Hand-over note, customer visit

The customer is a toy maker with a fire-brigade range. They want a small radio-controlled quadcopter that folds, red above and black below, for children of eight and over to fly indoors. They add their own markings.

**Volume and cost:** 100,000 a year. The aircraft alone, without hand set and charging lead, should leave the factory at no more than 7 euros.

**Size**
- Ready to fly: within 120 mm long, 135 mm wide and 36 mm high.
- Folded by hand for a jacket pocket: within 130 x 85 x 36 mm.
- Flying mass: under 40 g.

**Flight**
- 7 minutes on a charge, drawing 7 W on average.
- Rotors no faster than 30,000 rpm; their safety file stops there.
- 50 m reach from their present 2.4 GHz hand set.

**Given interface:** their USB lead charges one 3.7 V lithium cell outside the aircraft, through a keyed two-pole plug at 2.0 mm pitch.

**Use and abuse**
- Dry rooms, 5 to 35 °C.
- It will brush curtains and hit walls at up to 6 km/h. The rotors need shielding and nothing should break.
- The arms must not rock in flight.
- Rotor blades and shields are sold as spares and changed at home without tools.

**Safety:** EN 71-1 and EN 62115. A child must not reach the cell without a tool, and nothing may drop out when the cell is changed.

**Their works:** a toolroom, moulding hall, press shop, printing and spraying, and hand assembly benches. Outside they buy die castings, turned parts, springs, rubber, sheet metal, packaging, motors and loaded circuit boards. The final benches do no soldering, and staff change often, so it must go together without skill.

The designer's answer:

**Four rotors inside 120 by 135 mm**

I budget 34 g against the 40 g allowed. The cell takes 8 g and four motors 7.2 g, which leaves about 19 g for everything else. Each rotor then carries 8.5 g in hover.

Propeller size is squeezed from both sides. I take 43.4 mm. From that size I expect 15 g a rotor at 30,000 rpm on a fresh cell, so hover needs 30,000 × √(8.5/15) ≈ 22,600 rpm. A 30 mm propeller would need (43.4/30)² times that speed, about 47,000 rpm, and roughly 10 W instead of 7. A 55 mm one, with the same gaps to body and neighbours, makes the aircraft about 128 by 142 mm. Both lose.

Brushless motors would last longer, but each needs a three-phase driver, and four of those don't fit a 7 euro aircraft. I choose coreless brushed motors, 6 x 15 mm, driving directly. The common 7 x 20 mm size would lift the front shields from 32 to 37 mm, over the height limit.

At 30,000 rpm the ideal power for 15 g through this disc is about 0.95 W. At half that efficiency the shaft needs 1.9 W / 3,142 rad/s = 0.6 mN m, which the motor gives at 1 A. It gives 1.3 mN m at 2 A for speeding up. The shaft runs in two sintered bronze sleeves.

On a fresh cell an average motor left to itself would run right at the 30,000 rpm ceiling, and a slightly faster one past it. The controller therefore caps each motor's voltage where an average motor turns its propeller at 27,000 rpm; one that is a tenth faster then reaches 29,700. Full thrust falls to 15 × 0.9² ≈ 12 g a rotor, still 1.4 times what hover needs.

**Folding on two posts**

Rigid arms would leave it 122 mm wide in the pocket. Four corner hinges would fold, but need four posts and four pivot screws. I put one post in the middle of each side and stack the front arm's eye on the rear one. The price is that the front rotors stand 5.5 mm higher. The front pods then don't reach the floor, so two feet on the belly carry the nose and the rear guards carry the tail.

The motor sits 30.5 mm from its pivot and the open arm stands 36° off the long axis. At 45° front and rear rotors would be 43.1 mm apart and their discs would overlap; at 36° they have 6 mm between them. Folding through 33° gives 117 by 73 mm, with 1.4 mm left between opposite guards. The blades must first be turned along the arms, because folded rotor axes are only 35 mm apart.

Thrust acts along the hinge and can't fold an arm. Motor reaction can, but is at most 1.3 N mm. Rocking is the real problem: 0.1 mm of play over a 5.4 mm eye is over half a millimetre at the motor. A clamped friction joint would hide it until the plastic crept. Instead a tooth on each eye rides over a bump in a steel leaf, 0.3 mm thick and 5 mm wide on an 11.7 mm span. That is about 61 N/mm (48EI/L³). It presses eye against post and arm against stop with about 15 N, and I expect it to let go near 95 N mm, or 3.1 N at the motor.

On the crest the leaf is lifted about 0.45 mm, so its stress is 6 × 180,000 × 0.3 × 0.45 / 11.7² ≈ 1,070 MPa. Hard 301 strip may yield at 1,030 MPa, so that calls for the extra-hard temper (1,275 MPa), cut along its grain and tumbled. The pivot screw draws the frame's ear onto the post's top, so it can't clamp the eyes.

**What the guards can and can't do**

A closed ring round each rotor can't fold: two rings of 28 mm radius don't fit on axes 35 mm apart. Each guard is therefore a cup under the motor pod, two struts and an 80° rail on the outer side. It snaps over two barbs and pulls off by hand, at an estimated 35 N. The struts pass about 3.5 mm outside the blade tips.

A 34 g aircraft at 6 km/h carries 47 mJ. I estimate that 1.5 N, at 0.3 N/mm, bends a guard into the disc; that absorbs only about 4 mJ. To stop 47 mJ within the same 5 mm, a guard needs 2 × 47 / 5² ≈ 3.8 N/mm, so before release struts and rail must become more than twelve times as stiff, and the pod must hold the cup against tilting: 19 N at the rail, 18 mm above a cup of 5 mm radius, would pull at the barbs with 19 × 18 / 5 ≈ 68 N, about twice what frees a guard. The mass this costs on all four corners, the load on the arm and the 1.4 mm between folded guards are still to be worked out.

**Body, cell and wires**

Seven minutes at 7 W is 0.82 Wh. Using four fifths of the charge asks for 1.02 Wh, or 0.28 Ah, so I buy a 0.3 Ah cell of 30 x 17 x 8 mm. It fills most of the body's width, so the flight board lies above it. The layers are belly, chassis, board and canopy. The chassis is the cell's roof, the board's tray and the upper half of both hinges. A 3 mm foam pad, squeezed to 2 mm, holds the cell down.

The door hooks in at the tail and closes with one M2 screw in a brass insert. A washer with a 1.6 mm bore keeps the screw in the door. The plug and socket are mated outside the hatch and laid ahead of the cell.

Each motor has two 0.6 mm leads. They lie in the arm's open underside, under a snapped cover, pass the pivot with some slack, are gripped by a clip in the belly and end in a bought plug. No motor lead is threaded through a hole. The aerial is about 31 mm of wire, a quarter wave. The slide switch carries only the gate current of a transistor that parts motors and logic from the cell.

**Moulds that open straight**

At 100,000 a year, moulding is the clear choice for the plastic, and the cost aim rules out side cores. Every moulding draws along the vertical. Slots therefore open at a rim, the arm is open below, and the motor bore widens downward. Belly, chassis, canopy, door and slider are ABS, which keeps its size and polishes well for the red. Arms, covers and guards are nylon 6, which bears snaps and press fits and turns well on an ABS post. Propellers are polypropylene, which bends before it breaks. The leaves are stamped, and the pad is cut on a steel-rule die.

**On the bench**

1. Press the motors into the arms from below, lay in the leads and snap on the covers.
2. Set the door's insert hot in the belly. Drop the rear arms on the posts with their leaves, then the front ones. Press the leads into their clips.
3. Add the slider and the chassis, with the foam pad already stuck to it, and drive six screws.
4. Lay on the board, with its battery socket let down through the opening at the nose, and push in four plugs.
5. Fit the canopy with two screws from below, through the cell's bay.
6. Connect and lay in the cell, close the door, snap on the guards and press on the propellers.

Guards and propellers come off by hand. A broken arm means taking out the board and chassis; whether that will do is still to be asked of the customer.

**Against the brief**

The model still lacks the stiffer guards and the pods that hold their cups against tilting.

- **Open size:** met, 105 x 122 x 32 mm against 120 x 135 x 36.
- **Folded size:** met, 117 x 73 x 32 mm against 130 x 85 x 36.
- **Mass:** about 34 g estimated; to be weighed.
- **Flight time and power:** 0.89 Wh at 7 W gives 7.6 minutes; to be tested.
- **Rotor speed:** 27,000 rpm for an average motor at the controller's voltage cap, a tenth under the ceiling; to be tested.
- **Reach of 50 m:** to be tested.
- **Colours:** met, a red canopy over a black belly.
- **3.7 V cell and charging plug:** met in voltage, poles and pitch; the keyed housing's fit on their lead is to be tested.
- **Shielding:** not shown for a curtain, which can fold in past the ends of an 80° rail; to be tried. If the blades catch, the rail must be lengthened and the fold worked out anew, as folded guards stand only 1.4 mm apart. Missed at 6 km/h, where the guard bends into the blades.
- **Nothing breaks:** to be tested. A knock from the side folds the arm; a head-on one goes into the open stop at about five times its force. If a rear arm gives way, its blades reach the canopy after about 6°. Before release the stop must be worked out for 5 × 19 = 95 N, and a latch, opened by hand, must keep the arms from folding so far that turning blades strike.
- **Arms don't rock:** the leaf takes up the play; its life at that stress, and the nylon eye's fit in damp air, are to be tested.
- **Spares without tools:** to be tested. Press and snap fits need no tool, but the pull-off forces are only estimates.
- **Cell behind a tool, nothing loose:** the tool is met, by the door's cross-recess screw. The washer's 1.6 mm bore is there to keep the 2 mm thread in the door, which then lifts off as one piece; its hold when the screw is pulled or turned on isn't shown and is to be tested. EN 71-1 and EN 62115 are to be tested.
- **No soldering on the final benches:** met; board, motors and cell arrive with their leads and plugs on.
- **Assembly without skill:** to be tested. A motor or propeller of the wrong hand also fits, so each aircraft must hover before it is packed.
- **5 to 35 °C:** to be tested, above all the cell at the cold end.
- **7 euros:** not costed; bought parts, mouldings and bench time must be priced before release. Brushed motors, straight-opening moulds and two shared hinge posts serve it.

design.py (build123d, millimetres) builds the pieces and their assembly, and ends with product, the parts list, where each made piece names the folder of its shop programs. Its other words: bodies: what moves as one, the first standing still; joins: how the copies of a body hold; joints: a tree, each at 0 in the pose drawn; after: joints that move first; holds_by: the pair that keeps a setting, or hand, or load; flexible: thin and springy; stops: copies that meet at the end of a range; cables: drawn only; order: each copy with the way it comes from, and how far; show: about six seconds of the product at work; bends: pressed aside as the other moves; yearly: how many are made in a year; spec: the ratings, loads, sizes and flows of such a product; turn: leaves its place by turning; drives: what moves each axis; balances: it walks, flies, swims or balances; tolerances: datums, sizes and fits that matter, by piece. Part 1 of 2:

FILE: design.py
"""Folding toy quadcopter. The nose points to +x, left is +y."""

import functools
import math

from build123d import *


# Mouldings
WALL = 1.0
DRAFT = 1.0
FINE_DRAFT = 0.6
SLOT_DRAFT = 2.1
SHUT_DRAFT = 3.0
PLAY = 0.15
EDGE_R = 0.4
ROOT_R = 0.3

# Body outline and levels
BODY_HALF_L = 25.3
BODY_HALF_W = 12.0
SIDE_R = 140.0
END_R = 30.0
CORNER_R = 5.0
FLOOR_Z = 2.9
SEAM_Z = 17.2
BELLY_INSET = 0.8
FOOT_X = (12.0, 12.4, 15.5, 17.2)
FOOT_R = 0.7

# Canopy
CROWN_Z = 30.9
CROWN_R = 68.0
CROWN_CROSS_R = 21.0
CANOPY_DRAFT = 2.0
SHOULDER_R = 1.0
SPINE_X = 6.0
SPINE_R = 50.0
SPINE_RISE = 0.4
SPINE_HALF_W = 4.3

# Hinge barrels
PIVOT_Y = 16.0
BARREL_R = 5.5
BARREL_FLANK = 20.0
BARREL_ROOT_Y = 10.3
EAR_TOP_Z = 19.0
EAR_EDGE_R = 1.2
RECESS_D = 4.6
RECESS_Z = 17.6
RECESS_RIM = (5.8, 0.3)
POST_D = 3.9  # over its lands
POST_LANDS = (4, 0.7, 0.05)  # number, width, and height at the foot
POST_HOLLOW = (2.0, 6.0)
POST_TOP_Z = 16.6
POST_SEAT_D = 3.3  # the face on which the pivot screw draws the ear down
END_PLAY = 0.1
STOP_WALL = 1.9

# Arms, at the level of the rear pair
ARM_L = 30.5
ARM_ANGLE = 36.0
FOLD = 33.0  # the guards then stand 1.4 apart
STEP = 5.5
ARM_Z = 5.2
ARM_TOP_Z = 11.4
ARM_W = 5.5
ARM_WALL = 0.9
ARM_BEVEL = (1.3, 0.7)
EYE_D = 5.8
EYE_BORE = 4.0
EYE_TOP_Z = ARM_Z + STEP - END_PLAY
ROOT_X = 7.5
ROOT_WALL = 1.7
LEAD_NOTCH = (3.0, 4.7)
LEAD_NOTCH_H = 2.9
LEAD_NOTCH_R = 0.6
GUSSET = (2.6, 1.3, 2.4)

# Detent: a tooth on each eye rides over the bump of a steel leaf that spans the barrel's mouth
# The leaf is drawn free. Sprung in, it presses the arm on its stop and the eye on its post with about 15 N.
# An arm lets go at about 95 N mm (3.1 N at its pod), 4 degrees off its stop.
SPRING_T = 0.3
SPRING_L = 13.0
SPRING_W = 5.0
SPRING_END = (1.2, 5.4)  # the leaves of one side stand on each other by their wider ends
SPRING_CORNER_R = 0.2
SPRING_BEND_R = 4 * SPRING_T
SPRING_BUMP = 1.05
SPRING_RAMP = 45.0
SPRING_Y = 10.1
SPRING_SPAN = 11.7
SPRING_PLAY = 0.05
SPRING_LIFT = 0.6
TOOTH_REACH = PIVOT_Y - SPRING_Y - SPRING_T - SPRING_BUMP + SPRING_LIFT
TOOTH_W = (3.0, 1.7)
TOOTH_H = 4.7
TOOTH_R = 0.5
TOOTH_LEAD = (0.9, 25.0)
TOOTH_ANGLE = 90 + ARM_ANGLE - FOLD / 2
PIER_X = (4.7, 7.2)
PIER_Y = (8.85, 10.9)
PIER_RELIEF = 12.0
PIER_BACKING = (1.7, 0.02)  # width and gap of the chassis's pad behind it

# Motor leads, AWG 28
LEAD_D = 0.6
LEAD_BEND_R = 3 * LEAD_D
LEAD_CLIP = (6.45, 9.85, 16.2)
LEAD_CLIP_W = 2 * LEAD_D - 0.05
LEAD_CLIP_ANGLE = 45.0
LEAD_GUIDE = (25.7, 1.4)

# Arm cover
COVER_L = 15.4
COVER_T = 0.8
COVER_W = ARM_W - 2 * ARM_WALL - 0.06
COVER_X = ROOT_X + PLAY + COVER_L / 2
COVER_Z = ARM_Z + 0.65
COVER_RIB = (0.7, 2.4)
COVER_RIB_PITCH = 12.0
COVER_BEAD = (7.0, 0.22)

# Pods
POD_D = 7.7
POD_SEAT_D = 7.9
POD_STEP_Z = 8.7
POD_TOP_Z = 18.9
POD_Z = 3.1
POD_WINDOW_W = 2.4
POD_WINDOW_Z = 12.5
POD_WINDOW_R = 0.6
POD_LIP = 0.7
POD_DRAFT = 0.55
POD_PLAY = 0.03
CRUSH = 0.05
CRUSH_R = 0.3
LUG_R = 5.0
LUG_W = 4.2
LUG_Z = (7.6, 12.3)
LUG_EDGE_R = 0.6

# Motor: coreless 0615 with a 0.8 mm shaft
MOTOR_D = 6.0
MOTOR_L = 15.0
MOTOR_Z = 3.2
MOTOR_EDGE = 0.25
SHAFT_D = 0.8
SHAFT_OUT = 5.2
WINDING_R = (2.25, 2.55)
WINDING_Z = (2.8, 13.5)

# Guards
CUP_D = 9.7
CUP_Z = (2.4, 7.5)
CUP_PRESS = 0.08
CUP_SLIT_Z = 5.7
CUP_SLIT_W = 1.1
CUP_FOOT_D = 6.4
CUP_FOOT_BORE = 5.0
BARB = 0.3
BARB_SLOPE = 30.0  # off the axis, so that a guard pulls off unharmed at about 35 N
DUCT_R = 6.0
DUCT_W = 3.6
DUCT_BORE = 1.8
STRUT_ANGLE = 26.0
STRUT_W = 2.1
STRUT_DEPTHS = (2.3, 2.2, 2.0, 1.9, 1.8, 1.8, 1.7, 1.6, 1.5, 1.5, 1.5)  # at even steps from cup to rail
STRUT_PATH = ((4.3, 6.8), (7.9, 6.8), (23.3, 11.7), (25.9, 27.3))
STRUT_BEND_R = 7.0
RAIL_R = (25.9, 28.2)
RAIL_END_W = 1.8
RAIL_ANGLE = 40.0
RAIL_Z = (25.5, 26.5)

# Propellers
HUB_D = 4.2
HUB_Z = (19.2, 25.5)
HUB_DIMPLE = (1.0, 0.2)
HUB_BORE = 0.76
HUB_BORE_LIMITS = (-0.05, 0.01)  # tight on the shaft at either limit
HUB_GRIP = 1.6  # the tight length, which lets go at under 30 N
HUB_GUIDE_D = 0.82
PROP_R = 21.7
PROP_PITCH = 24.0
BLADE_STEEPEST = 32.0
BLADE_Z = (21.8, 23.4)
BLADE_T = 0.8
BLADE_EDGE = 0.4
BLADE_CHORDS = ((1.0, 2.8), (3.5, 4.2), (6.0, 5.9), (9.0, 7.1), (12.0, 7.2), (15.0, 6.7), (18.0, 5.7), (20.3, 4.4), (PROP_R, 2.6))

# Screws: 1.4 x 6 pan head for plastics
SCREW_D = 1.4
SCREW_L = 6.0
SCREW_HEAD = (2.7, 1.15)
PILOT_D = 1.15
PILOT_DEPTH = 5.7
CLEAR_D = 1.6
BOSS_D = 3.0
CORNER_SCREW = (19.7, 6.15)
CANOPY_SCREW_X = (-14.0, 10.3)

# Chassis
DECK_Z = SEAM_Z + WALL
TRAY_X = (-16.8, 13.0)
TRAY_HALF_W = 8.6
TRAY_Z = 13.9
TOWER_BORE = 3.2
TOWER_SEAT_Z = SEAM_Z
LEAD_X = 9.4
END_NOTCH_W = 8.8
BOARD_PINS = ((-15.4, -7.0), (15.4, 7.0))
BOARD_PIN_D = 1.3
BOARD_PIN_HOLE = 1.5
BOARD_SEAT_D = 2.3

# Battery, with its protection board, its door and its pad
CELL = (30.0, 17.0, 8.0)
CELL_X = -2.4
CELL_PLAY = 0.35
CELL_RIB = (1.1, 1.8, 1.2)
CELL_RIB_Y = 2.1
CELL_FENCE = (10.0, 2.4)
CELL_GUIDE_X = (-13.0, 11.3)
HATCH_HALF = (17.9, 8.75)
LEDGE_Z = FLOOR_Z + 2 * WALL
DOOR_HALF = (18.5, HATCH_HALF[1] - PLAY)
DOOR_WING_HALF = (10.0, 9.45)
DOOR_HEEL_X = -20.3
DOOR_HEEL_W = 7.4
DOOR_TAB = (22.7, 6.0)
TONGUE = (1.6, 6.0, 1.3)
TONGUE_LEAD = 0.3
DOOR_SCREW_X = 20.5
DOOR_SCREW = (2.0, 4.0, 0.4)  # M2 x 4 and its pitch
DOOR_SCREW_HEAD = (4.0, 1.6)  # ISO 7045
DOOR_SCREW_WAIST = (1.5, 1.5)
DOOR_SCREW_HOLE = 2.2
RETAINER = (3.5, 1.6, 0.4)  # its bore is under the thread, so that the screw stays in the door
INSERT = (3.0, 3.0)
INSERT_Z = FLOOR_Z + DOOR_SCREW_WAIST[1]
INSERT_BOSS_D = 5.2
HOOD_X = 14.8
HOOD_W = 3.2
HOOD_Z = 9.5
PAD = (12.0, 8.0, 3.0)
PAD_CORNER_R = 1.5

# Flight board and what is soldered to it
BOARD_Z = 18.5
BOARD_T = 0.8
BOARD_TOP_Z = BOARD_Z + BOARD_T
BOARD_HALF = (17.6, 9.0)
BOARD_WING_HALF = (8.0, 10.1)
BOARD_ENDS = (-22.3, 21.0)
BOARD_END_HALF_W = 4.5
BOARD_SCREW_HOLE = 1.8
MOTOR_SOCKET_AT = (5.0, 7.4)
MOTOR_PITCH = 1.2  # Molex Pico-EZmate
MOTOR_SOCKET = (4.2, 4.5, 1.4)  # 78171-0002
MOTOR_SOCKET_SHIFT = -0.27
MOTOR_PLUG_H = 1.55
MOTOR_LEAD_Z = BOARD_TOP_Z + 0.85
PLUG_GRIP = 0.04
BATTERY_SOCKET_X = 15.8
BATTERY_SOCKET = (5.4, 3.4, 5.0)  # BT2.0; its housing is estimated
BATTERY_PLUG_H = 8.6
BATTERY_PITCH = 2.0
PIGTAIL_D = 1.1
PIGTAIL_X = (14.7, 16.7)  # plus, minus
PIGTAIL_Y = (-3.1, 3.5)  # soldered here, threaded through the board there
PIGTAIL_HOLES = (1.0, 1.3)
SWITCH_X = -20.0
SWITCH_TRAVEL = 1.5
LEVER_W = 1.3
LEVER_PLAY = 0.4
SWITCH_PEGS = (0.33, 1.5)
LAMP_X = 19.7
LAMP_Z = 15.5
LAMP_D = 3.0
LAMP_L = 4.6
LAMP_PITCH = 2.54
SLIDER_Z = (14.2, 15.2, 17.0)
SLIDER_NECK = 2.0
SLIDER_FLANGE = (1.25, 5.4)
AERIAL_AT = (-15.7, -3.4)
AERIAL_D = 0.6
AERIAL_TAIL = 0.8
AERIAL_RELIEF = 3.0
AERIAL_RISE = 8.0
AERIAL_RUN = 23.0
AERIAL_BEND_R = 2.0
AERIAL_REST_X = 5.5
AERIAL_PRESS = 0.4

UP = (Align.CENTER, Align.CENTER, Align.MIN)
FROM_X = (Align.MIN, Align.CENTER)
SIDES = (1, -1)
QUARTERS = ((1, 1), (1, -1), (-1, -1), (-1, 1))


def level(z):
    return Plane.XY.offset(z)


def polar(radius, angle):
    return radius * math.cos(math.radians(angle)), radius * math.sin(math.radians(angle))


def lean(height, angle):
    return height * math.tan(math.radians(angle))


def hanging(plan, depth, angle):
    """The plan extruded downward, narrowing by the draft angle."""
    with BuildPart() as prism:
        extrude(plan, -depth)
        draft(prism.faces().sort_by(Axis.Z)[1:-1], level(plan.face().center().Z), -angle)
    return prism.part


def tub(plan, depth, radius):
    """The plan hanging with the usual draft, its lower edge rounded."""
    with BuildPart() as prism:
        add(hanging(plan, depth, DRAFT))
        fillet(prism.edges().group_by(Axis.Z)[0], radius)
    return prism.part


def disc(x, y, z, diameter):
    with BuildSketch(level(z)) as plan:
        with Locations((x, y)):
            Circle(diameter / 2)
    return plan.sketch


def oblong(x, y, z, length, width, turn=0):
    with BuildSketch(level(z)) as plan:
        with Locations((x, y)):
            Rectangle(length, width, rotation=turn)
    return plan.sketch


def pilot(x, y, z, depth, way):
    """A screw's cored pilot hole, from its mouth at z upward (way 1) or downward (-1)."""
    with BuildPart() as pin:
        with Locations(Location((x, y, z), (90 - way * 90, 0, 0))):
            Cone(PILOT_D / 2, PILOT_D / 2 - lean(depth, FINE_DRAFT), depth, align=UP)
    return pin.part


def body_plan(inset, z):
    """The body's outline: bulged sides and ends with round corners."""
    with BuildSketch(level(z)) as plan:
        Rectangle(3 * BODY_HALF_L, 3 * BODY_HALF_W)
        for s in SIDES:
            with Locations((0, s * (BODY_HALF_W - SIDE_R))):
                Circle(SIDE_R - inset, mode=Mode.INTERSECT)
            with Locations(Location((s * (BODY_HALF_L - END_R), 0), 90)):
                Circle(END_R - inset, mode=Mode.INTERSECT)
        fillet(plan.vertices(), CORNER_R - inset)
    return plan.sketch


def barrel_plan(side, inset, z, root=BARREL_ROOT_Y):
    """A hinge barrel: a round end on two flanks that spread toward the body."""
    x, y = polar(BARREL_R - inset, BARREL_FLANK)
    y += PIVOT_Y
    foot = x + lean(y - root, BARREL_FLANK)
    with BuildSketch(level(z)) as plan:
        with BuildLine():
            ThreePointArc((side * x, side * y), (0, side * (PIVOT_Y + BARREL_R - inset)), (-side * x, side * y))
            Polyline((-side * x, side * y), (-side * foot, side * root), (side * foot, side * root), (side * x, side * y))
        make_face()
    return plan.sketch


def beside_arm(end, side, along, across, angle):
    """A point beside an arm that stands at that angle; across counts outward."""
    point = Vector(along, across).rotate(Axis.Z, angle)
    return end * point.X, side * (PIVOT_Y + point.Y)


def swing_plan(end, side, half, z):
    """What an arm of that half width sweeps in the barrel's wall. Its edges are the open and the folded stop."""
    folded = ARM_ANGLE - FOLD
    corners = [(1, half, ARM_ANGLE), (9, half, ARM_ANGLE), (9, -half, folded), (1, -half, folded)]
    with BuildSketch(level(z)) as plan:
        Polygon(*[beside_arm(end, side, *corner) for corner in corners[:: -end * side]], align=None)
    return plan.sketch


def door_plan(grow, z):
    """The door's plate with its two wings, the heel at the tail and the screw's tab at the nose."""
    with BuildSketch(level(z)) as plan:
        for x, y in (DOOR_HALF, DOOR_WING_HALF):
            RectangleRounded(2 * (x + grow), 2 * (y + grow), 0.5 + grow)
        RectangleRounded(DOOR_TAB[0] + grow, DOOR_TAB[1] + 2 * grow, 2 + grow, align=FROM_X)
        with Locations((DOOR_HEEL_X + 2, 0)):
            RectangleRounded(4 + 2 * grow, DOOR_HEEL_W + 2 * grow, 0.5 + grow)
    return plan.sketch


def dome(x, crown, radius, under=0.0):
    """A roof curved both ways, with its highest point at x."""
    cross = CROWN_CROSS_R - under
    y, z = polar(cross, 45)
    centre = crown - CROWN_CROSS_R
    axis = Axis((x, 0, crown - radius), (0, 1, 0))
    with BuildSketch(Plane.YZ.offset(x)) as section:
        with BuildLine():
            ThreePointArc((y, centre + z), (0, centre + cross), (-y, centre + z))
            Polyline((-y, centre + z), (-y, 0), (y, 0), (y, centre + z))
        make_face()
    with BuildPart() as roof:
        revolve(section.sketch.rotate(axis, -40), axis, 80)
    return roof.part


@functools.cache
def canopy_body(inset):
    """The canopy as a solid, or with an inset the room inside it."""
    with BuildPart() as body:
        extrude(body_plan(inset, SEAM_Z), CROWN_Z - SEAM_Z + 1, taper=CANOPY_DRAFT)
        add(dome(0, CROWN_Z, CROWN_R, inset), mode=Mode.INTERSECT)
        fillet(body.faces().sort_by(Axis.Z)[-1].edges(), SHOULDER_R - inset / 2)
    return body.part


def spine():
    """The low panel along the crown, which runs out at both ends."""
    z = CROWN_Z - SPINE_X**2 / (2 * CROWN_R) + SPINE_RISE
    with BuildPart() as panel:
        with BuildSketch(level(SEAM_Z)):
            with Locations((SPINE_X, 0)):
                Rectangle(36, 2 * (SPINE_HALF_W + lean(z - SEAM_Z, 20)))
        extrude(amount=z - SEAM_Z + 0.5, taper=20)
        add(dome(SPINE_X - SPINE_X * SPINE_R / CROWN_R, z + SPINE_X**2 * SPINE_R / (2 * CROWN_R**2), SPINE_R), mode=Mode.INTERSECT)
        split(bisect_by=level(CROWN_Z - 6))
    return panel.part


def ear_notch(side):
    with BuildPart() as notch:
        extrude(barrel_plan(side, -PLAY - 0.05, SEAM_Z), EAR_TOP_Z - SEAM_Z + PLAY, taper=SHUT_DRAFT)
    return notch.part


def aerial_rest():
    """A rib whose V presses the aerial's end down, so that the rotors can't set it ringing."""
    y, apex = AERIAL_AT[1], BOARD_Z + AERIAL_RISE - AERIAL_PRESS + AERIAL_D / math.sqrt(2)
    top = CROWN_Z - WALL - 0.1
    with BuildPart() as rib:
        add(hanging(oblong(AERIAL_REST_X, y, top, WALL, 4.6), top - apex + 1.3, FINE_DRAFT))
        with Locations(Location((AERIAL_REST_X, y, apex - math.sqrt(2)), (45, 0, 0))):
            Box(2, 2, 2, mode=Mode.SUBTRACT)
        add(canopy_body(WALL / 2), mode=Mode.INTERSECT)
    return rib.part


def make_canopy():
    with BuildPart() as canopy:
        add(canopy_body(0))
        add(spine())
        add(canopy_body(WALL), mode=Mode.SUBTRACT)
        for side in SIDES:
            add(ear_notch(side), mode=Mode.SUBTRACT)
        for x in CANOPY_SCREW_X:  # the bosses clamp the board
            roof = CROWN_Z - x**2 / (2 * CROWN_R) - WALL
            add(hanging(disc(x, 0, roof + WALL / 2, BOSS_D + 2 * lean(roof - BOARD_TOP_Z, FINE_DRAFT)), roof + WALL / 2 - BOARD_TOP_Z, FINE_DRAFT))
            add(pilot(x, 0, BOARD_TOP_Z, roof - BOARD_TOP_Z - 0.5, 1), mode=Mode.SUBTRACT)
        add(aerial_rest())
    return canopy.part


@functools.cache
def belly_body():
    """The belly as a solid, with its barrels and front feet."""
    depth = SEAM_Z - FLOOR_Z
    with BuildPart() as feet:
        with BuildSketch(Plane.XZ) as profile:
            Polygon((FOOT_X[0], FLOOR_Z + 1), (FOOT_X[0], FLOOR_Z), (FOOT_X[1], 0), (FOOT_X[2], 0), (FOOT_X[3], FLOOR_Z), (FOOT_X[3], FLOOR_Z + 1), align=None)
            fillet(profile.vertices().group_by(Axis.Y)[0], FOOT_R)
        extrude(amount=BODY_HALF_W, both=True)
        add(hanging(body_plan(BELLY_INSET, SEAM_Z), SEAM_Z, DRAFT), mode=Mode.INTERSECT)
        extrude(oblong(0, 0, 0, 2 * BODY_HALF_L, 2 * (HATCH_HALF[1] + 0.1)), FLOOR_Z + 1, taper=DRAFT, mode=Mode.SUBTRACT)
    with BuildPart() as body:
        for plan in (body_plan(BELLY_INSET, SEAM_Z), *(barrel_plan(side, 0, SEAM_Z, root=8) for side in SIDES)):
            add(tub(plan, depth, EDGE_R))
        add(feet.part)
    return body.part


def arm_slot(end, side):
    """The slot for an arm, open at the rim. The front arms stand one step higher."""
    depth = SEAM_Z - (ARM_Z - END_PLAY + STEP * (end > 0))
    return hanging(swing_plan(end, side, ARM_W / 2 + lean(depth, SLOT_DRAFT), SEAM_Z), depth, SLOT_DRAFT)


def apron_gap(side):
    """Between the two slots the wall ends over the rear arm; the chassis's apron goes on from there."""
    return hanging(oblong(0, side * (PIVOT_Y + BARREL_R - 1), SEAM_Z, 7, 4), SEAM_Z - ARM_TOP_Z, SHUT_DRAFT)


def lamp_notch():
    half = LAMP_D / 2 + PLAY
    depth = SEAM_Z - LAMP_Z + half
    with BuildPart() as notch:
        add(hanging(oblong(BODY_HALF_L - 1.2, 0, SEAM_Z, 3, 2 * (half + lean(SEAM_Z - LAMP_Z, SHUT_DRAFT))), depth, SHUT_DRAFT))
        fillet(notch.edges().group_by(Axis.Z)[0].filter_by(Axis.X), half - 0.2)
    return notch.part


def slider_notch():
    """Its sides are the slider's two stops."""
    depth = SEAM_Z - SLIDER_Z[1] + PLAY
    return hanging(oblong(1.2 - BODY_HALF_L, 0, SEAM_Z, 3, SLIDER_NECK + SWITCH_TRAVEL + 2 * lean(depth, SHUT_DRAFT)), depth, SHUT_DRAFT)


def post():
    """A pivot post on its shoulder. Only its body has draft; its lands are straight, so that both eyes fit it alike."""
    shoulder, radius, (count, wide, high) = ARM_Z - END_PLAY, POST_D / 2, POST_LANDS
    with BuildPart() as pin:
        with BuildSketch(Plane.YZ):
            Polygon((0, shoulder), (radius, shoulder), (radius, POST_TOP_Z - 0.2), (radius - 0.2, POST_TOP_Z), (0, POST_TOP_Z), align=None)
        revolve(axis=Axis.Z)
        with BuildSketch(level(shoulder)):
            with PolarLocations(0, count, 180 / count):
                Rectangle(POST_D, wide, align=FROM_X)
        extrude(amount=POST_TOP_Z - shoulder, taper=FINE_DRAFT, mode=Mode.INTERSECT)
        extrude(disc(0, 0, shoulder, POST_D - 2 * high), POST_TOP_Z - 0.2 - shoulder, taper=POD_DRAFT)
        extrude(disc(0, 0, POST_TOP_Z, POST_SEAT_D), -0.2, taper=-30)
        extrude(disc(0, 0, FLOOR_Z + WALL, EYE_D), shoulder - FLOOR_Z - WALL, taper=DRAFT)
    return pin.part


def post_hollow(side):
    with BuildPart() as hollow:
        extrude(disc(0, side * PIVOT_Y, FLOOR_Z, POST_HOLLOW[0]), POST_HOLLOW[1], taper=DRAFT)
    return hollow.part


def pier(end, side):
    """It seats one end of a barrel's two leaves. The groove in its top grips one motor's leads, and the chassis closes it."""
    x, y, z = LEAD_CLIP
    with BuildPart() as block:
        extrude(oblong(end * sum(PIER_X) / 2, side * sum(PIER_Y) / 2, LEDGE_Z, PIER_X[1] - PIER_X[0], PIER_Y[1] - PIER_Y[0]), SEAM_Z - END_PLAY - LEDGE_Z, taper=FINE_DRAFT)
        extrude(oblong(end * x, side * y, z, 6, LEAD_CLIP_W, -end * side * LEAD_CLIP_ANGLE), SEAM_Z - z, mode=Mode.SUBTRACT)
    return block.part


def spring_room(side):
    """The leaves lie by their ends only, in narrow straight seats; inside the span the piers fall away."""
    tip, depth = SPRING_L / 2 + SPRING_PLAY, SEAM_Z - LEDGE_Z
    seat, inner = SPRING_SPAN / 2, PIER_X[0] - 0.1
    back = SPRING_Y - lean(depth, FINE_DRAFT)
    half = [(inner, back - lean(seat - inner, PIER_RELIEF)), (seat, back), (seat, PIER_Y[1])]
    corners = half + [(-x, y) for x, y in half[::-1]]
    with BuildSketch(level(SEAM_Z)) as relief:
        Polygon(*[(x, side * y) for x, y in corners[::side]], align=None)
    with BuildPart() as room:
        with BuildSketch(Plane.XZ.offset(-side * (SPRING_Y + PIER_Y[1]) / 2)):
            with Locations((0, LEDGE_Z)):
                Trapezoid(2 * (tip + lean(depth, FINE_DRAFT)), depth, 90 - FINE_DRAFT, rotation=180, align=(Align.CENTER, Align.MAX))
        extrude(amount=(PIER_Y[1] - SPRING_Y) / 2, both=True)
        add(hanging(relief.sketch, depth, FINE_DRAFT))
    return room.part


def ledge():
    """The frame round the hatch on which the door seats. It is open at the tail for the door's tongue."""
    inside = FLOOR_Z + WALL
    with BuildSketch(level(inside)) as plan:
        add(body_plan(BELLY_INSET + WALL / 2 + lean(SEAM_Z - inside, DRAFT), 0))
        Rectangle(2 * PIER_X[1], 2 * PIER_Y[1])
        RectangleRounded(2 * HATCH_HALF[0], 2 * HATCH_HALF[1], 0.5, mode=Mode.SUBTRACT)
        with Locations((-BODY_HALF_L, 0)):
            Rectangle(BODY_HALF_L, DOOR_HEEL_W + 2 * PLAY, align=FROM_X, mode=Mode.SUBTRACT)
    with BuildPart() as frame:
        extrude(plan.sketch, LEDGE_Z - inside)
    return frame.part


def hood_room():
    inside = FLOOR_Z + WALL
    with BuildPart() as room:
        extrude(oblong(HATCH_HALF[0] - 3, 0, inside, 6, 2 * HOOD_W), HOOD_Z - inside, taper=SHUT_DRAFT)
    return room.part


def insert_hole():
    inside = FLOOR_Z + WALL
    with BuildPart() as hole:
        extrude(disc(DOOR_SCREW_X, 0, inside, RETAINER[0] + 2 * PLAY), INSERT_Z - inside, taper=DRAFT)
        extrude(disc(DOOR_SCREW_X, 0, INSERT_Z, INSERT[0]), INSERT[1], taper=FINE_DRAFT)
        extrude(disc(DOOR_SCREW_X, 0, INSERT_Z + INSERT[1], INSERT[0] - 0.3), HOOD_Z - INSERT_Z - INSERT[1], taper=DRAFT)
    return hole.part


def insert_boss():
    """The boss for the door's screw, tied to the nose. Its hood keeps the battery's connector down."""
    inside, nose = FLOOR_Z + WALL, BODY_HALF_L - BELLY_INSET - 0.8
    with BuildPart() as boss:
        extrude(disc(DOOR_SCREW_X, 0, inside, INSERT_BOSS_D), HOOD_Z + WALL - inside, taper=FINE_DRAFT)
        extrude(oblong((HOOD_X + nose) / 2, 0, inside, nose - HOOD_X, HOOD_W), HOOD_Z + WALL - inside, taper=FINE_DRAFT)
        add(hood_room(), mode=Mode.SUBTRACT)
    return boss.part


def stop_wall(side):
    """The barrel's outer half is thicker, for it carries both open stops."""
    inside = FLOOR_Z + WALL
    with BuildPart() as lining:
        add(hanging(barrel_plan(side, WALL / 2, SEAM_Z), SEAM_Z - inside, DRAFT))
        extrude(oblong(0, side * (PIVOT_Y + BARREL_R / 2 + 0.4), inside, 3 * BARREL_R, BARREL_R), SEAM_Z - inside, taper=DRAFT, mode=Mode.INTERSECT)
        add(hanging(disc(0, side * PIVOT_Y, SEAM_Z, 2 * (BARREL_R - STOP_WALL)), SEAM_Z - ARM_Z + 0.4, DRAFT), mode=Mode.SUBTRACT)
    return lining.part


def make_belly():
    inside = FLOOR_Z + WALL
    depth = SEAM_Z - inside
    with BuildPart() as belly:
        add(belly_body())
        for plan in (body_plan(BELLY_INSET + WALL, SEAM_Z), *(barrel_plan(side, WALL, SEAM_Z, root=8) for side in SIDES)):
            add(tub(plan, depth, ROOT_R), mode=Mode.SUBTRACT)
        for side in SIDES:
            add(stop_wall(side))
            add(apron_gap(side), mode=Mode.SUBTRACT)
        for end, side in QUARTERS:
            add(arm_slot(end, side), mode=Mode.SUBTRACT)
        # Pivot posts
        for side in SIDES:
            with Locations((0, side * PIVOT_Y, 0)):
                add(post())
            add(pilot(0, side * PIVOT_Y, POST_TOP_Z, PILOT_DEPTH, -1), mode=Mode.SUBTRACT)
            add(post_hollow(side), mode=Mode.SUBTRACT)
        # Corner bosses, each tied to the wall
        for end, side in QUARTERS:
            x, y = end * CORNER_SCREW[0], side * CORNER_SCREW[1]
            with BuildSketch(level(inside)):
                with Locations(Location((x, y), end * side * 50 + 90 - end * 90)):
                    Rectangle(3.1, WALL + 0.1, align=FROM_X)
            extrude(amount=depth - 1, taper=FINE_DRAFT)
            extrude(disc(x, y, inside, BOSS_D + 2 * lean(depth, FINE_DRAFT)), depth, taper=FINE_DRAFT)
            add(pilot(x, y, SEAM_Z, PILOT_DEPTH, -1), mode=Mode.SUBTRACT)
        # Battery hatch with the door's seat and its screw's boss, and ribs that guide the cell
        extrude(door_plan(PLAY, FLOOR_Z), WALL, mode=Mode.SUBTRACT)
        add(ledge())
        add(insert_boss())
        add(insert_hole(), mode=Mode.SUBTRACT)
        for x in CELL_GUIDE_X:
            for side in SIDES:
                extrude(oblong(x, side * (CELL[1] / 2 + CELL_PLAY + 0.55), inside, WALL + 0.1, 1.1), CELL[2] - 1, taper=FINE_DRAFT)
        # Seats of the detent springs
        for end, side in QUARTERS:
            add(pier(end, side))
        for side in SIDES:
            add(spring_room(side), mode=Mode.SUBTRACT)
        # Openings for the nose lamp and the switch slider
        add(lamp_notch(), mode=Mode.SUBTRACT)
        add(slider_notch(), mode=Mode.SUBTRACT)
    return belly.part


def tray_plan(inset, z):
    with BuildSketch(level(z)) as plan:
        with Locations((sum(TRAY_X) / 2, 0)):
            RectangleRounded(TRAY_X[1] - TRAY_X[0] - 2 * inset, 2 * (TRAY_HALF_W - inset), 1.5 - inset)
    return plan.sketch


def apron(side):
    """The barrel's wall over the rear arm. Its thick end backs the front arm's open stop."""
    drop = SEAM_Z - ARM_TOP_Z - PLAY
    slot, stop = ARM_W / 2 + lean(SEAM_Z - ARM_Z, SLOT_DRAFT) - PLAY, ARM_W / 2 - lean(STEP, DRAFT)
    corners = [(-1, 1, -slot, ARM_ANGLE - FOLD), (-1, 9, -slot, ARM_ANGLE - FOLD), (-1, 9, slot, ARM_ANGLE), (1, 9, stop, ARM_ANGLE), (1, 1, stop, ARM_ANGLE)]
    with BuildSketch(level(SEAM_Z)) as reach:
        Polygon(*[beside_arm(end, side, *corner) for end, *corner in corners[::-side]], align=None)
    with BuildPart() as room:
        extrude(barrel_plan(side, WALL + 0.15, SEAM_Z - drop, root=8), drop, taper=FINE_DRAFT)
        add(hanging(oblong(0, side * (PIVOT_Y + BARREL_R / 2 + 0.4), SEAM_Z, 3 * BARREL_R, BARREL_R), drop, DRAFT), mode=Mode.SUBTRACT)
        extrude(disc(0, side * PIVOT_Y, SEAM_Z - drop, 2 * (BARREL_R - STOP_WALL)), drop, taper=DRAFT)
    with BuildPart() as wall:
        add(hanging(barrel_plan(side, 0, SEAM_Z), drop, DRAFT))
        add(room.part, mode=Mode.SUBTRACT)
        add(hanging(reach.sketch, drop, SLOT_DRAFT), mode=Mode.INTERSECT)
    return wall.part


def ear(side):
    """The upper leaf of a barrel."""
    with BuildPart() as leaf:
        extrude(barrel_plan(side, 0, SEAM_Z), EAR_TOP_Z - SEAM_Z)
        fillet([e for e in leaf.edges().group_by(Axis.Z)[-1] if abs(e.center().Y) > BARREL_ROOT_Y + 1], EAR_EDGE_R)
        add(apron(side))
    return leaf.part


def tray_room():
    return tub(tray_plan(WALL, DECK_Z), DECK_Z - TRAY_Z - WALL, ROOT_R)


def tower_bore(x):
    """The way for a canopy screw's head and the driver."""
    with BuildPart() as bore:
        extrude(disc(x, 0, TRAY_Z, TOWER_BORE), TOWER_SEAT_Z - TRAY_Z, taper=DRAFT)
    return bore.part


def pier_backing(end, side):
    """A pad on the tray's wall that takes the springs' push off the pier. Its foot is a lead-in."""
    wide, gap = PIER_BACKING
    face = PIER_Y[0] + lean(SEAM_Z - LEDGE_Z, FINE_DRAFT) - gap
    with BuildPart() as pad:
        add(hanging(oblong(end * (PIER_X[0] + wide / 2), side * (face - WALL / 2), SEAM_Z, wide, WALL), SEAM_Z - TRAY_Z - EDGE_R, FINE_DRAFT))
        chamfer(pad.edges().group_by(Axis.Z)[0].sort_by(Axis.Y)[-(side > 0)], EDGE_R)
    return pad.part


def aerial_relief():
    """Room for the aerial's solder joint."""
    with BuildPart() as room:
        extrude(oblong(AERIAL_AT[0] - 0.5, AERIAL_AT[1] - 0.6, SEAM_Z, AERIAL_RELIEF + 1, AERIAL_RELIEF), WALL)
    return room.part


def make_chassis():
    collar = EYE_TOP_Z + STEP + END_PLAY
    springs_top = LEDGE_Z + 1.5 * SPRING_END[1] + SPRING_W / 2
    with BuildPart() as chassis:
        extrude(body_plan(WALL + 0.2, SEAM_Z), WALL)
        for side in SIDES:
            add(ear(side))
            add(hanging(oblong(0, side * SPRING_Y, SEAM_Z, SPRING_L / 2, WALL), SEAM_Z - springs_top - PLAY, FINE_DRAFT))  # it keeps the leaves down
        with Locations(*[(0, side * PIVOT_Y, collar) for side in SIDES]):
            Cylinder(EYE_D / 2, SEAM_Z - collar, align=UP)
            Cylinder(EYE_BORE / 2, POST_TOP_Z - collar, align=UP, mode=Mode.SUBTRACT)
        with Locations(*[(0, side * PIVOT_Y, EAR_TOP_Z) for side in SIDES]):
            Cone(RECESS_RIM[0] / 2, RECESS_RIM[0] / 2 - RECESS_RIM[1], RECESS_RIM[1], align=UP)
            with Locations((0, 0, RECESS_RIM[1])):
                CounterBoreHole(CLEAR_D / 2, RECESS_D / 2, EAR_TOP_Z + RECESS_RIM[1] - RECESS_Z, 3)
        # The tray is the battery's roof and takes the parts under the board
        add(tub(tray_plan(0, SEAM_Z), SEAM_Z - TRAY_Z, EDGE_R))
        for end, side in QUARTERS:
            add(pier_backing(end, side))
        add(tray_room(), mode=Mode.SUBTRACT)
        for x in CANOPY_SCREW_X:
            with BuildSketch(level(TRAY_Z + WALL)):
                with Locations((x, 0)):
                    Circle(TOWER_BORE / 2 + WALL)
                with Locations((x + math.copysign(1.2, x), 0)):
                    Rectangle(2.4, TOWER_BORE + 2 * WALL)
            extrude(amount=DECK_Z - TRAY_Z - WALL, taper=DRAFT)
            with Locations((x, 0, DECK_Z)):
                Cylinder(TOWER_BORE / 2 + 0.4, BOARD_Z - DECK_Z, align=UP)
            add(tower_bore(x), mode=Mode.SUBTRACT)
            with Locations((x, 0, BOARD_Z)):
                Hole(CLEAR_D / 2, 2)
        # Seats and locating pins of the board
        for x, y in BOARD_PINS:
            foot = TRAY_Z + WALL if TRAY_X[0] < x < TRAY_X[1] else DECK_Z
            for s in SIDES:
                extrude(disc(x, s * y, foot, BOARD_SEAT_D), BOARD_Z - foot, taper=DRAFT)
            with Locations((x, y, BOARD_Z)):
                Cone(BOARD_PIN_D / 2, BOARD_PIN_D / 2 - 0.1, BOARD_T + 0.5, align=UP)
        # Notches for the switch, the battery's pigtail and the motor leads
        with BuildSketch(level(SEAM_Z)):
            with Locations((TRAY_X[0] - 5.4, 0)):
                RectangleRounded(10, END_NOTCH_W, 0.5)
            with Locations((TRAY_X[1] + 7.2, 0)):
                RectangleRounded(14, END_NOTCH_W, 0.5)
            with Locations(*[(end * LEAD_X, side * (TRAY_HALF_W + 2.2)) for end, side in QUARTERS]):
                RectangleRounded(2.8, 4, 0.5)
        extrude(amount=WALL, mode=Mode.SUBTRACT)
        with Locations(*[(end * CORNER_SCREW[0], side * CORNER_SCREW[1], DECK_Z) for end, side in QUARTERS]):
            Hole(CLEAR_D / 2, WALL)
        add(aerial_relief(), mode=Mode.SUBTRACT)
    return chassis.part


def make_door():
    """Its tongue hooks over the floor at the tail, and a captive screw at the nose draws it onto the ledge."""
    inside, cell_end = FLOOR_Z + WALL, (CELL[0] + CELL_RIB[0]) / 2 + CELL_PLAY
    with BuildPart() as door:
        extrude(door_plan(0, FLOOR_Z), WALL)
        with BuildSketch(Plane.XZ):
            with Locations((DOOR_HEEL_X, inside)):
                Polygon((1.2, 0), (0.6, TONGUE[2]), (-TONGUE[0], TONGUE[2]), (-TONGUE[0], TONGUE_LEAD), (-0.6, 0), align=None)
        extrude(amount=TONGUE[1] / 2, both=True)
        # The cell lies between two ribs at the tail and a fence that keeps its connector off it
        for side in SIDES:
            extrude(oblong(CELL_X - cell_end, side * CELL_RIB_Y, inside, *CELL_RIB[:2]), CELL_RIB[2], taper=SHUT_DRAFT)
        extrude(oblong(CELL_X + cell_end, 0, inside, CELL_RIB[0], CELL_FENCE[0]), CELL_FENCE[1], taper=DRAFT)
        with Locations((DOOR_SCREW_X, 0, inside)):
            Hole(DOOR_SCREW_HOLE / 2, WALL)
    return door.part


def spring_outline(length):
    """The corners of a leaf of that length, seen on its face."""
    (end, wide), x = SPRING_END, length / 2
    quarter = [(x, wide / 2), (x - end, wide / 2), (x - 1.5 * end, SPRING_W / 2)]
    half = quarter + [(-u, v) for u, v in quarter[::-1]]
    return half + [(-u, -v) for u, v in half]


def spring_bump():
    """Half the width and the height of a leaf's bump, to the sharp corners of its middle line."""
    peak = SPRING_BUMP + (SPRING_BEND_R + SPRING_T / 2) * (1 / math.cos(math.radians(SPRING_RAMP)) - 1)
    return peak / lean(1, SPRING_RAMP), peak


def make_spring():
    """A detent leaf, free, with its back on y = 0 and its bump toward +y."""
    (foot, peak), y = spring_bump(), SPRING_T / 2
    with BuildPart() as leaf:
        with BuildSketch():
            with BuildLine():
                FilletPolyline((-SPRING_L / 2, y), (-foot, y), (0, y + peak), (foot, y), (SPRING_L / 2, y), radius=SPRING_BEND_R + y)
            trace(line_width=SPRING_T)
        extrude(amount=SPRING_END[1] / 2, both=True)
        with BuildSketch(Plane.XZ) as outline:
            Polygon(*spring_outline(SPRING_L), align=None)
            fillet(outline.vertices(), SPRING_CORNER_R)
        extrude(amount=2 * SPRING_BUMP, both=True, mode=Mode.INTERSECT)
    return leaf.part


def make_slider():
    """Two flanges straddle the tail wall; a fork on the inner one takes the switch's lever, with play, so that the wall stops the finger and the switch clicks home by itself."""
    wall = BELLY_INSET - BODY_HALF_L
    low, neck, top = SLIDER_Z
    thick, wide = SLIDER_FLANGE
    outer, inner = wall - PLAY - thick / 2, wall + WALL + 0.4 + thick / 2
    with BuildPart() as slider:
        with BuildSketch(level(low)):
            with Locations((outer, 0), (inner, 0)):
                RectangleRounded(thick, wide, 0.2)
        extrude(amount=top - low)
        with Locations(((outer + inner) / 2, 0, neck)):
            Box(inner - outer, SLIDER_NECK, top - neck, align=UP)
        with Locations(*[(inner, side * (LEVER_W + thick + LEVER_PLAY) / 2, top) for side in SIDES]):
            Box(thick, thick, BOARD_Z - 0.25 - top, align=UP)
    return slider.part


def beam(half, top, start, bevel):
    """The arm's section run along x, drafted from its open underside."""
    narrow, (wide, high) = half - lean(top - ARM_Z, DRAFT), bevel
    flank = [(half, ARM_Z), (narrow, top - high), (narrow - wide, top)]
    with BuildPart() as bar:
        with BuildSketch(Plane.YZ.offset(start)):
            Polygon(*flank, *[(-y, z) for y, z in flank[::-1]], align=None)
        extrude(amount=ARM_L - start)
    return bar.part


def pod_bore(z):
    """The radius of the pod's bore, which widens toward its open lower end."""
    return MOTOR_D / 2 + POD_PLAY + lean(MOTOR_Z + MOTOR_L - z, POD_DRAFT)


def pod_windows():
    with BuildPart() as slot:
        add(hanging(oblong(0, 0, POD_TOP_Z, POD_D + 2, POD_WINDOW_W + 0.25), POD_TOP_Z - POD_WINDOW_Z, SLOT_DRAFT))
        fillet(slot.edges().group_by(Axis.Z)[0].filter_by(Axis.X), POD_WINDOW_R)
    with BuildPart() as cross:
        with Locations(*[Rotation(0, 0, s * 45) for s in SIDES]):
            add(slot.part)
    return cross.part


def pod():
    """The motor pod about its own axis. The motor goes in from below, between four crush ribs, up to the lips of four prongs; lug and barbs hold the guard."""
    outer, shoulder = POD_SEAT_D / 2, MOTOR_Z + MOTOR_L
    step, lip = outer - lean(POD_STEP_Z - ARM_Z, POD_DRAFT), pod_bore(shoulder) - POD_LIP
    neck, top = (POD_D / 2 - lean(z - ARM_Z, POD_DRAFT) for z in (POD_STEP_Z, POD_TOP_Z))
    with BuildPart() as lug:
        with BuildSketch(level(LUG_Z[0])) as plan:
            Circle(LUG_R)
            Rectangle(LUG_R + 1, LUG_W, align=FROM_X, mode=Mode.INTERSECT)
            fillet(plan.vertices().filter_by(lambda v: v.X > 1 and abs(v.Y) > 1), LUG_EDGE_R + 0.2)
        extrude(amount=LUG_Z[1] - LUG_Z[0], taper=DRAFT)
        fillet(lug.edges().group_by(Axis.Z)[-1].filter_by(lambda e: e.center().X > 1), LUG_EDGE_R)
        Cylinder(pod_bore(POD_Z) + 0.2, POD_TOP_Z, align=UP, mode=Mode.SUBTRACT)
    with BuildPart() as tube:
        with BuildSketch(Plane.YZ) as section:
            Polygon((pod_bore(POD_Z), POD_Z), (outer - 0.1, POD_Z), (outer, POD_Z + 0.3), (outer, ARM_Z), (step, POD_STEP_Z), (neck, POD_STEP_Z + 0.1), (top, POD_TOP_Z), (lip, POD_TOP_Z), (lip, shoulder), (pod_bore(shoulder), shoulder), align=None)
            fillet(section.vertices().group_by(Axis.Y)[-1].sort_by(Axis.X)[-1], 0.4)
        revolve(axis=Axis.Z)
        add(pod_windows(), mode=Mode.SUBTRACT)
        add(lug.part)
        with Locations((0, 0, POD_Z + 1)), PolarLocations(MOTOR_D / 2 - CRUSH + CRUSH_R, 4):
            Cylinder(CRUSH_R, shoulder - POD_Z - 1, align=UP)
            with Locations((0, 0, -0.9)):
                Cone(CRUSH_R / 6, CRUSH_R, 0.9, align=UP)
        with BuildSketch(Plane.YZ):  # the barbs catch under the ends of the cup's slits
            Polygon((outer - 0.3, ARM_Z - 1.8), (outer + BARB, ARM_Z), (outer - 0.3, ARM_Z + (BARB + 0.3) / lean(1, BARB_SLOPE)), align=None)
            mirror(about=Plane.YZ)
        extrude(amount=CUP_SLIT_W / 2 - PLAY, both=True)
    return tube.part


def tooth():
    """The detent's tooth on the eye: straight like a gear's, so that it bears all along. Its top is a lead-in for the leaf."""
    (root, tip), (lead, slope), foot = TOOTH_W, TOOTH_LEAD, EYE_BORE / 2 - 0.5
    with BuildPart() as cam:
        for height, inset in ((0, 0), (TOOTH_H - lead, 0), (TOOTH_H, lean(lead, slope))):
            with BuildSketch(level(ARM_Z + height)) as plan:
                Polygon((foot, inset - root / 2), (TOOTH_REACH - inset, inset - tip / 2), (TOOTH_REACH - inset, tip / 2 - inset), (foot, root / 2 - inset), align=None)
                fillet(plan.vertices().group_by(Axis.X)[-1], TOOTH_R - inset / 2)
        loft(ruled=True)
    return cam.part


def lead_channel():
    """The hollow of the arm: narrower where the stops bear, with the notch by which the leads leave it beside the pivot, and two cheeks that hold them over the guard's duct."""
    with BuildPart() as notch:
        extrude(oblong(sum(LEAD_NOTCH) / 2 + 0.1, ARM_W / 2 - 0.7, ARM_Z, LEAD_NOTCH[1] - LEAD_NOTCH[0], 3.4), LEAD_NOTCH_H, taper=SHUT_DRAFT)
        fillet(notch.edges().group_by(Axis.Z)[-1].filter_by(Axis.Y), LEAD_NOTCH_R)
    with BuildPart() as channel:
        add(beam(ARM_W / 2 - ROOT_WALL, EYE_TOP_Z - ARM_WALL, LEAD_NOTCH[0], (0.3, 0.3)))
        add(beam(ARM_W / 2 - ARM_WALL, ARM_TOP_Z - ARM_WALL, ROOT_X, (0.8, 0.4)))
        add(hanging(disc(ARM_L, 0, ARM_TOP_Z, POD_SEAT_D + 0.3), ARM_TOP_Z - ARM_Z, DRAFT), mode=Mode.SUBTRACT)
        for s in SIDES:
            add(hanging(oblong(LEAD_GUIDE[0] + 2, s * (LEAD_GUIDE[1] / 2 + 0.95), ARM_TOP_Z, 4, 2), ARM_TOP_Z - ARM_Z, FINE_DRAFT), mode=Mode.SUBTRACT)
        add(notch.part)
    return channel.part


@functools.cache
def make_arm_a():
    """Front right and rear left. The pivot is the origin, the pod lies on +x, the body on +y."""
    half, roof = ARM_W / 2, ARM_TOP_Z - ARM_WALL
    pod_wall = ARM_L - POD_D / 2
    with BuildPart() as arm:
        add(beam(half, ARM_TOP_Z, 0, ARM_BEVEL))
        with BuildSketch(Plane.XZ):
            Polygon((pod_wall - GUSSET[0], ARM_TOP_Z), (pod_wall + 0.4, ARM_TOP_Z), (pod_wall + 0.4, ARM_TOP_Z + GUSSET[1]), align=None)
        extrude(amount=GUSSET[2] / 2, both=True)
        with Locations((ARM_L, 0, 0)):
            Cylinder(MOTOR_D / 2 + 0.3, POD_TOP_Z, align=UP, mode=Mode.SUBTRACT)
            add(pod())
        with Locations((0, 0, EYE_TOP_Z)):  # room for the other arm's eye
            Cylinder(BARREL_R - PLAY, 1, align=UP, mode=Mode.SUBTRACT)
        extrude(disc(0, 0, ARM_Z, EYE_D), EYE_TOP_Z - ARM_Z, taper=POD_DRAFT)
        with Locations(Rotation(0, 0, TOOTH_ANGLE)):
            add(tooth())
        with Locations(Location((0, 0, ARM_Z), (180, 0, 0))):
            CounterSinkHole(EYE_BORE / 2, EYE_BORE / 2 + 0.2, STEP, 60)
        add(lead_channel(), mode=Mode.SUBTRACT)
        # Two seats and an end stop for the cover, against the outer wall so that the leads pass, and the beads that catch it
        ribs = [(COVER_X + s * COVER_RIB_PITCH / 2, COVER_Z + COVER_T) for s in SIDES] + [(COVER_X + (COVER_L + COVER_RIB[0]) / 2 + PLAY, COVER_Z)]
        for x, z in ribs:
            add(hanging(oblong(x, (COVER_RIB[1] - COVER_W - 0.4) / 2, roof + 0.2, COVER_RIB[0] + 0.1, COVER_RIB[1] + 0.4), roof + 0.2 - z, FINE_DRAFT))
        with BuildSketch(Plane.YZ.offset(COVER_X)):
            wall = half - ARM_WALL
            Polygon((wall + 0.2, ARM_Z), (wall + 0.2, COVER_Z), (wall - 0.02, COVER_Z), (wall - COVER_BEAD[1], COVER_Z - 0.15), (wall - COVER_BEAD[1], COVER_Z - 0.25), (wall, ARM_Z), align=None)
            mirror(about=Plane.YZ)
        extrude(amount=COVER_BEAD[0] / 2, both=True)
    return arm.part


def make_arm_b():
    """Front left and rear right."""
    with BuildPart() as arm:
        add(mirror(make_arm_a(), Plane.XZ, mode=Mode.PRIVATE))
    return arm.part


def make_arm_cover():
    with BuildPart() as cover:
        with BuildSketch():
            RectangleRounded(COVER_L, COVER_W, 0.5)
        extrude(amount=COVER_T)
        chamfer(cover.edges().group_by(Axis.Z)[-1], 0.3)
    return cover.part


def strut():
    """One strut along +x: flat on top, rounded underneath, and deeper toward the cup."""
    half = STRUT_W / 2
    with BuildPart() as bar:
        with BuildLine(Plane.XZ) as path:
            FilletPolyline(*STRUT_PATH, radius=STRUT_BEND_R)
        way = path.wire()
        for k, depth in enumerate(STRUT_DEPTHS):
            share = k / (len(STRUT_DEPTHS) - 1)
            with BuildSketch(Plane(way @ share, (0, 1, 0), way % share)) as section:
                Polygon((half, 0), (-half, 0), (0.25 - half, -depth), (half - 0.25, -depth), align=None)
                fillet(section.vertices().group_by(Axis.Y)[0], 0.5)
        sweep(path=way, multisection=True)
        split(bisect_by=level(RAIL_Z[1]), keep=Keep.BOTTOM)
    return bar.part


def cup_notch():
    """Where the arm's beam enters the cup and keeps it from turning."""
    depth = CUP_Z[1] - ARM_Z + PLAY
    return hanging(oblong(-5, 0, CUP_Z[1], 6, ARM_W + 2 * (PLAY + lean(depth, SHUT_DRAFT))), depth, SHUT_DRAFT)


def cup_slits():
    """The slit across cup and foot, which lets the cup spring over the barbs, and the duct's bore for the motor leads."""
    with BuildPart() as slits:
        extrude(oblong(0, 0, 0, CUP_SLIT_W + 0.1, CUP_D + 2), CUP_SLIT_Z, taper=DRAFT)
        with BuildSketch():
            with Locations((3.4 - DUCT_R, 0)):
                RectangleRounded(5.1, DUCT_BORE + 0.1, 0.4)
        extrude(amount=ARM_Z, taper=FINE_DRAFT)
    return slits.part


def make_guard():
    """About the motor's axis; the rail lies on +x. The cup's floor backs the motor, and its foot takes the landing."""
    bore, foot = (POD_SEAT_D - CUP_PRESS) / 2, CUP_FOOT_D / 2
    end = RAIL_R[0] + RAIL_END_W / 2
    with BuildPart() as guard:
        add(tub(disc(0, 0, CUP_Z[1], CUP_D), CUP_Z[1] - CUP_Z[0], EDGE_R))
        with BuildSketch(Plane.YZ) as section:
            Polygon((0, 0), (foot, 0), (foot + 0.25, CUP_Z[0] - 0.4), (foot + 0.6, CUP_Z[0]), (0, CUP_Z[0]), align=None)
            fillet(section.vertices().group_by(Axis.Y)[0].sort_by(Axis.X)[-1], EDGE_R)
        revolve(axis=Axis.Z)
        with BuildSketch(level(CUP_Z[0])):  # the duct covers the motor leads
            with Locations((2.5 - DUCT_R, 0)):
                RectangleRounded(5, DUCT_W, 1.2)
        extrude(amount=ARM_Z - PLAY - CUP_Z[0])
        with Locations(*[Rotation(0, 0, s * STRUT_ANGLE) for s in SIDES]):
            add(strut())
        with BuildSketch(level(RAIL_Z[0])):
            with BuildLine():
                ThreePointArc(polar(RAIL_R[0], -RAIL_ANGLE), (RAIL_R[0], 0), polar(RAIL_R[0], RAIL_ANGLE))
                ThreePointArc(polar(RAIL_R[0] + RAIL_END_W, -RAIL_ANGLE), (RAIL_R[1], 0), polar(RAIL_R[0] + RAIL_END_W, RAIL_ANGLE))
                for s in SIDES:
                    ThreePointArc(polar(RAIL_R[0], s * RAIL_ANGLE), polar(end, s * (RAIL_ANGLE + 1.5)), polar(RAIL_R[0] + RAIL_END_W, s * RAIL_ANGLE))
            make_face()
        extrude(amount=RAIL_Z[1] - RAIL_Z[0])
        with Locations((0, 0, CUP_Z[1])):
            CounterSinkHole(bore, bore + 0.3, CUP_Z[1] - POD_Z, 60)
        extrude(disc(0, 0, 0, CUP_FOOT_BORE), POD_Z, taper=DRAFT, mode=Mode.SUBTRACT)
        add(cup_notch(), mode=Mode.SUBTRACT)
        add(cup_slits(), mode=Mode.SUBTRACT)
    return guard.part

def blade_station(radius, hand):
    """Height and slope of the blade's flat face at a radius; hand 1 lifts when it turns anticlockwise."""
    slope = min(PROP_PITCH / (2 * math.pi * radius), lean(1, BLADE_STEEPEST))
    return BLADE_Z[0] + (BLADE_Z[1] - BLADE_Z[0]) * radius / PROP_R, hand * slope


def blade(hand):
    with BuildPart() as wing:
        for radius, chord in BLADE_CHORDS:
            z, slope = blade_station(radius, hand)
            y = chord / 2 / math.hypot(1, slope)
            thick = BLADE_T * math.hypot(1, slope) * (1 + 0.4 * (1 - radius / PROP_R) ** 2)
            with BuildSketch(Plane.YZ.offset(radius)):
                with BuildLine():
                    Polyline((-y, z - y * slope + BLADE_EDGE), (-y, z - y * slope), (y, z + y * slope), (y, z + y * slope + BLADE_EDGE))
                    ThreePointArc((y, z + y * slope + BLADE_EDGE), (0, z + thick), (-y, z - y * slope + BLADE_EDGE))
                make_face()
        loft()
    return wing.part


def propeller(hand):
    radius, (low, top), (dimple, sunk) = HUB_D / 2, HUB_Z, HUB_DIMPLE
    guide, floor = HUB_GUIDE_D / 2, MOTOR_Z + MOTOR_L + SHAFT_OUT
    with BuildPart() as prop:
        with BuildSketch(Plane.YZ):
            with BuildLine():
                Polyline((1.1, top), (dimple / 2, top), (dimple / 2 - 0.1, top - sunk), (0, top - sunk), (0, low), (radius - 0.3, low), (radius, low + 1.5), (radius, top - 1.9))
                TangentArc((radius, top - 1.9), (1.1, top), tangent=(0, 1))
            make_face()
        revolve(axis=Axis.Z)
        with PolarLocations(0, 2):
            add(blade(hand))
        with BuildSketch(Plane.YZ):  # a lead-in, a guide, and the tight end
            Polygon((0, low), (guide + 0.3, low), (guide, low + 0.5), (guide, floor - HUB_GRIP - 0.2), (HUB_BORE / 2, floor - HUB_GRIP), (HUB_BORE / 2, floor), (0, floor), align=None)
        revolve(axis=Axis.Z, mode=Mode.SUBTRACT)
    return prop.part


def make_propeller_ccw():
    return propeller(1)


def make_propeller_cw():
    return propeller(-1)


def make_motor():
    """Can, end cap, and the magnet on its bearing tube."""
    can, bore = MOTOR_D / 2, SHAFT_D / 2 + 0.02
    with BuildPart() as stator:
        with BuildSketch(Plane.XZ):
            Polygon((0, 0), (can - MOTOR_EDGE, 0), (can, MOTOR_EDGE), (can, MOTOR_L - MOTOR_EDGE), (can - MOTOR_EDGE, MOTOR_L), (1.2, MOTOR_L), (1.2, MOTOR_L + 0.5), (bore, MOTOR_L + 0.5),
                    (bore, WINDING_Z[0] + 0.9), (WINDING_R[0] - 0.1, WINDING_Z[0] + 0.9), (WINDING_R[0] - 0.1, WINDING_Z[1] + 0.3), (WINDING_R[1] + 0.1, WINDING_Z[1] + 0.3),
                    (WINDING_R[1] + 0.1, WINDING_Z[0] - 0.1), (bore, WINDING_Z[0] - 0.1), (bore, 0.95), (0, 0.95), align=None)
        revolve(axis=Axis.Z)
    return stator.part


def make_motor_shaft():
    """The shaft with the bell winding that it carries."""
    shaft, (low, high), (inner, outer) = SHAFT_D / 2, WINDING_Z, WINDING_R
    with BuildPart() as rotor:
        with BuildSketch(Plane.XZ):
            Polygon((0, 1), (shaft, 1), (shaft, low), (outer, low), (outer, high), (inner, high), (inner, low + 0.8), (shaft, low + 0.8), (shaft, MOTOR_L + SHAFT_OUT), (0, MOTOR_L + SHAFT_OUT), align=None)
        revolve(axis=Axis.Z)
    return rotor.part


def make_screw():
    with BuildPart() as screw:
        with BuildSketch(Plane.XZ):
            head, high = SCREW_HEAD[0] / 2, SCREW_HEAD[1]
            Polygon((0, -SCREW_L), (0.15, -SCREW_L), (SCREW_D / 2, 1.1 - SCREW_L), (SCREW_D / 2, 0), (head, 0), (head, 0.65), (0.95, high), (0, high), align=None)
        revolve(axis=Axis.Z)
        with BuildSketch(level(high)):
            Rectangle(1.5, 0.35)
            Rectangle(0.35, 1.5)
        extrude(amount=-0.6, mode=Mode.SUBTRACT)
    return screw.part


def make_door_screw():
    """Pan head, with a waist under the head."""
    (thread, length, _), (head, high), (waist, neck) = DOOR_SCREW, DOOR_SCREW_HEAD, DOOR_SCREW_WAIST
    with BuildPart() as screw:
        with BuildSketch(Plane.XZ):
            Polygon((0, -length), (waist / 2, -length), (thread / 2, 0.25 - length), (thread / 2, -neck), (waist / 2, -neck), (waist / 2, 0), (head / 2, 0), (head / 2, 0.7), (1.2, high), (0, high), align=None)
        revolve(axis=Axis.Z)
        with BuildSketch(level(high)):
            Rectangle(2.1, 0.5)
            Rectangle(0.5, 2.1)
        extrude(amount=-1, mode=Mode.SUBTRACT)
    return screw.part


def make_retainer():
    with BuildPart() as washer:
        with BuildSketch():
            Circle(RETAINER[0] / 2)
            Circle(RETAINER[1] / 2, mode=Mode.SUBTRACT)
        extrude(amount=RETAINER[2])
    return washer.part


def make_insert():
    with BuildPart() as insert:
        with BuildSketch():
            Circle(INSERT[0] / 2)
            Circle(DOOR_SCREW[0] / 2, mode=Mode.SUBTRACT)
        extrude(amount=-INSERT[1])
    return insert.part


def make_battery():
    with BuildPart() as cell:
        Box(*CELL, align=UP)
        fillet(cell.edges().filter_by(Axis.X), 1.5)
    return cell.part


def make_pad():
    with BuildPart() as pad:
        with BuildSketch():
            RectangleRounded(PAD[0], PAD[1], PAD_CORNER_R)
        extrude(amount=PAD[2])
    return pad.part


def board_plan():
    x, y = BOARD_HALF
    with BuildSketch() as plan:
        Rectangle(2 * x, 2 * y)
        Rectangle(2 * BOARD_WING_HALF[0], 2 * BOARD_WING_HALF[1])
        with Locations((sum(BOARD_ENDS) / 2, 0)):
            Rectangle(BOARD_ENDS[1] - BOARD_ENDS[0], 2 * BOARD_END_HALF_W)
        fillet(plan.vertices(), 0.5)
    return plan.sketch


def make_board():
    with BuildPart() as board:
        extrude(board_plan(), BOARD_T)
        with BuildSketch():
            with Locations(*[(x, 0) for x in CANOPY_SCREW_X]):
                Circle(BOARD_SCREW_HOLE / 2)
            with Locations(*BOARD_PINS):
                Circle(BOARD_PIN_HOLE / 2)
            for y, hole in zip(PIGTAIL_Y, PIGTAIL_HOLES):
                with Locations(*[(x, y) for x in PIGTAIL_X]):
                    Circle(hole / 2)
            with Locations(*[(LAMP_X, s * LAMP_PITCH / 2) for s in SIDES], *[(SWITCH_X - SWITCH_PEGS[0], s * SWITCH_PEGS[1]) for s in SIDES]):
                Circle(0.45)
            with Locations(AERIAL_AT):
                Circle(0.35)
        extrude(amount=BOARD_T, mode=Mode.SUBTRACT)
    return board.part


def make_motor_socket():
    """A flat header on z = 0. The plug is pressed in from above, its leads leave toward -y, and a slot takes its key."""
    wide, long, high = MOTOR_SOCKET
    with BuildPart() as header:
        with Locations((0, MOTOR_SOCKET_SHIFT, 0)):
            Box(wide, long, high, align=UP)
        with Locations((0, MOTOR_SOCKET_SHIFT, 0.3)):
            Box(wide - 1, long - 1, high, align=UP, mode=Mode.SUBTRACT)
            with Locations((0, -long / 2, 0)):
                Box(2 * MOTOR_PITCH, 2, high, align=UP, mode=Mode.SUBTRACT)
    return header.part
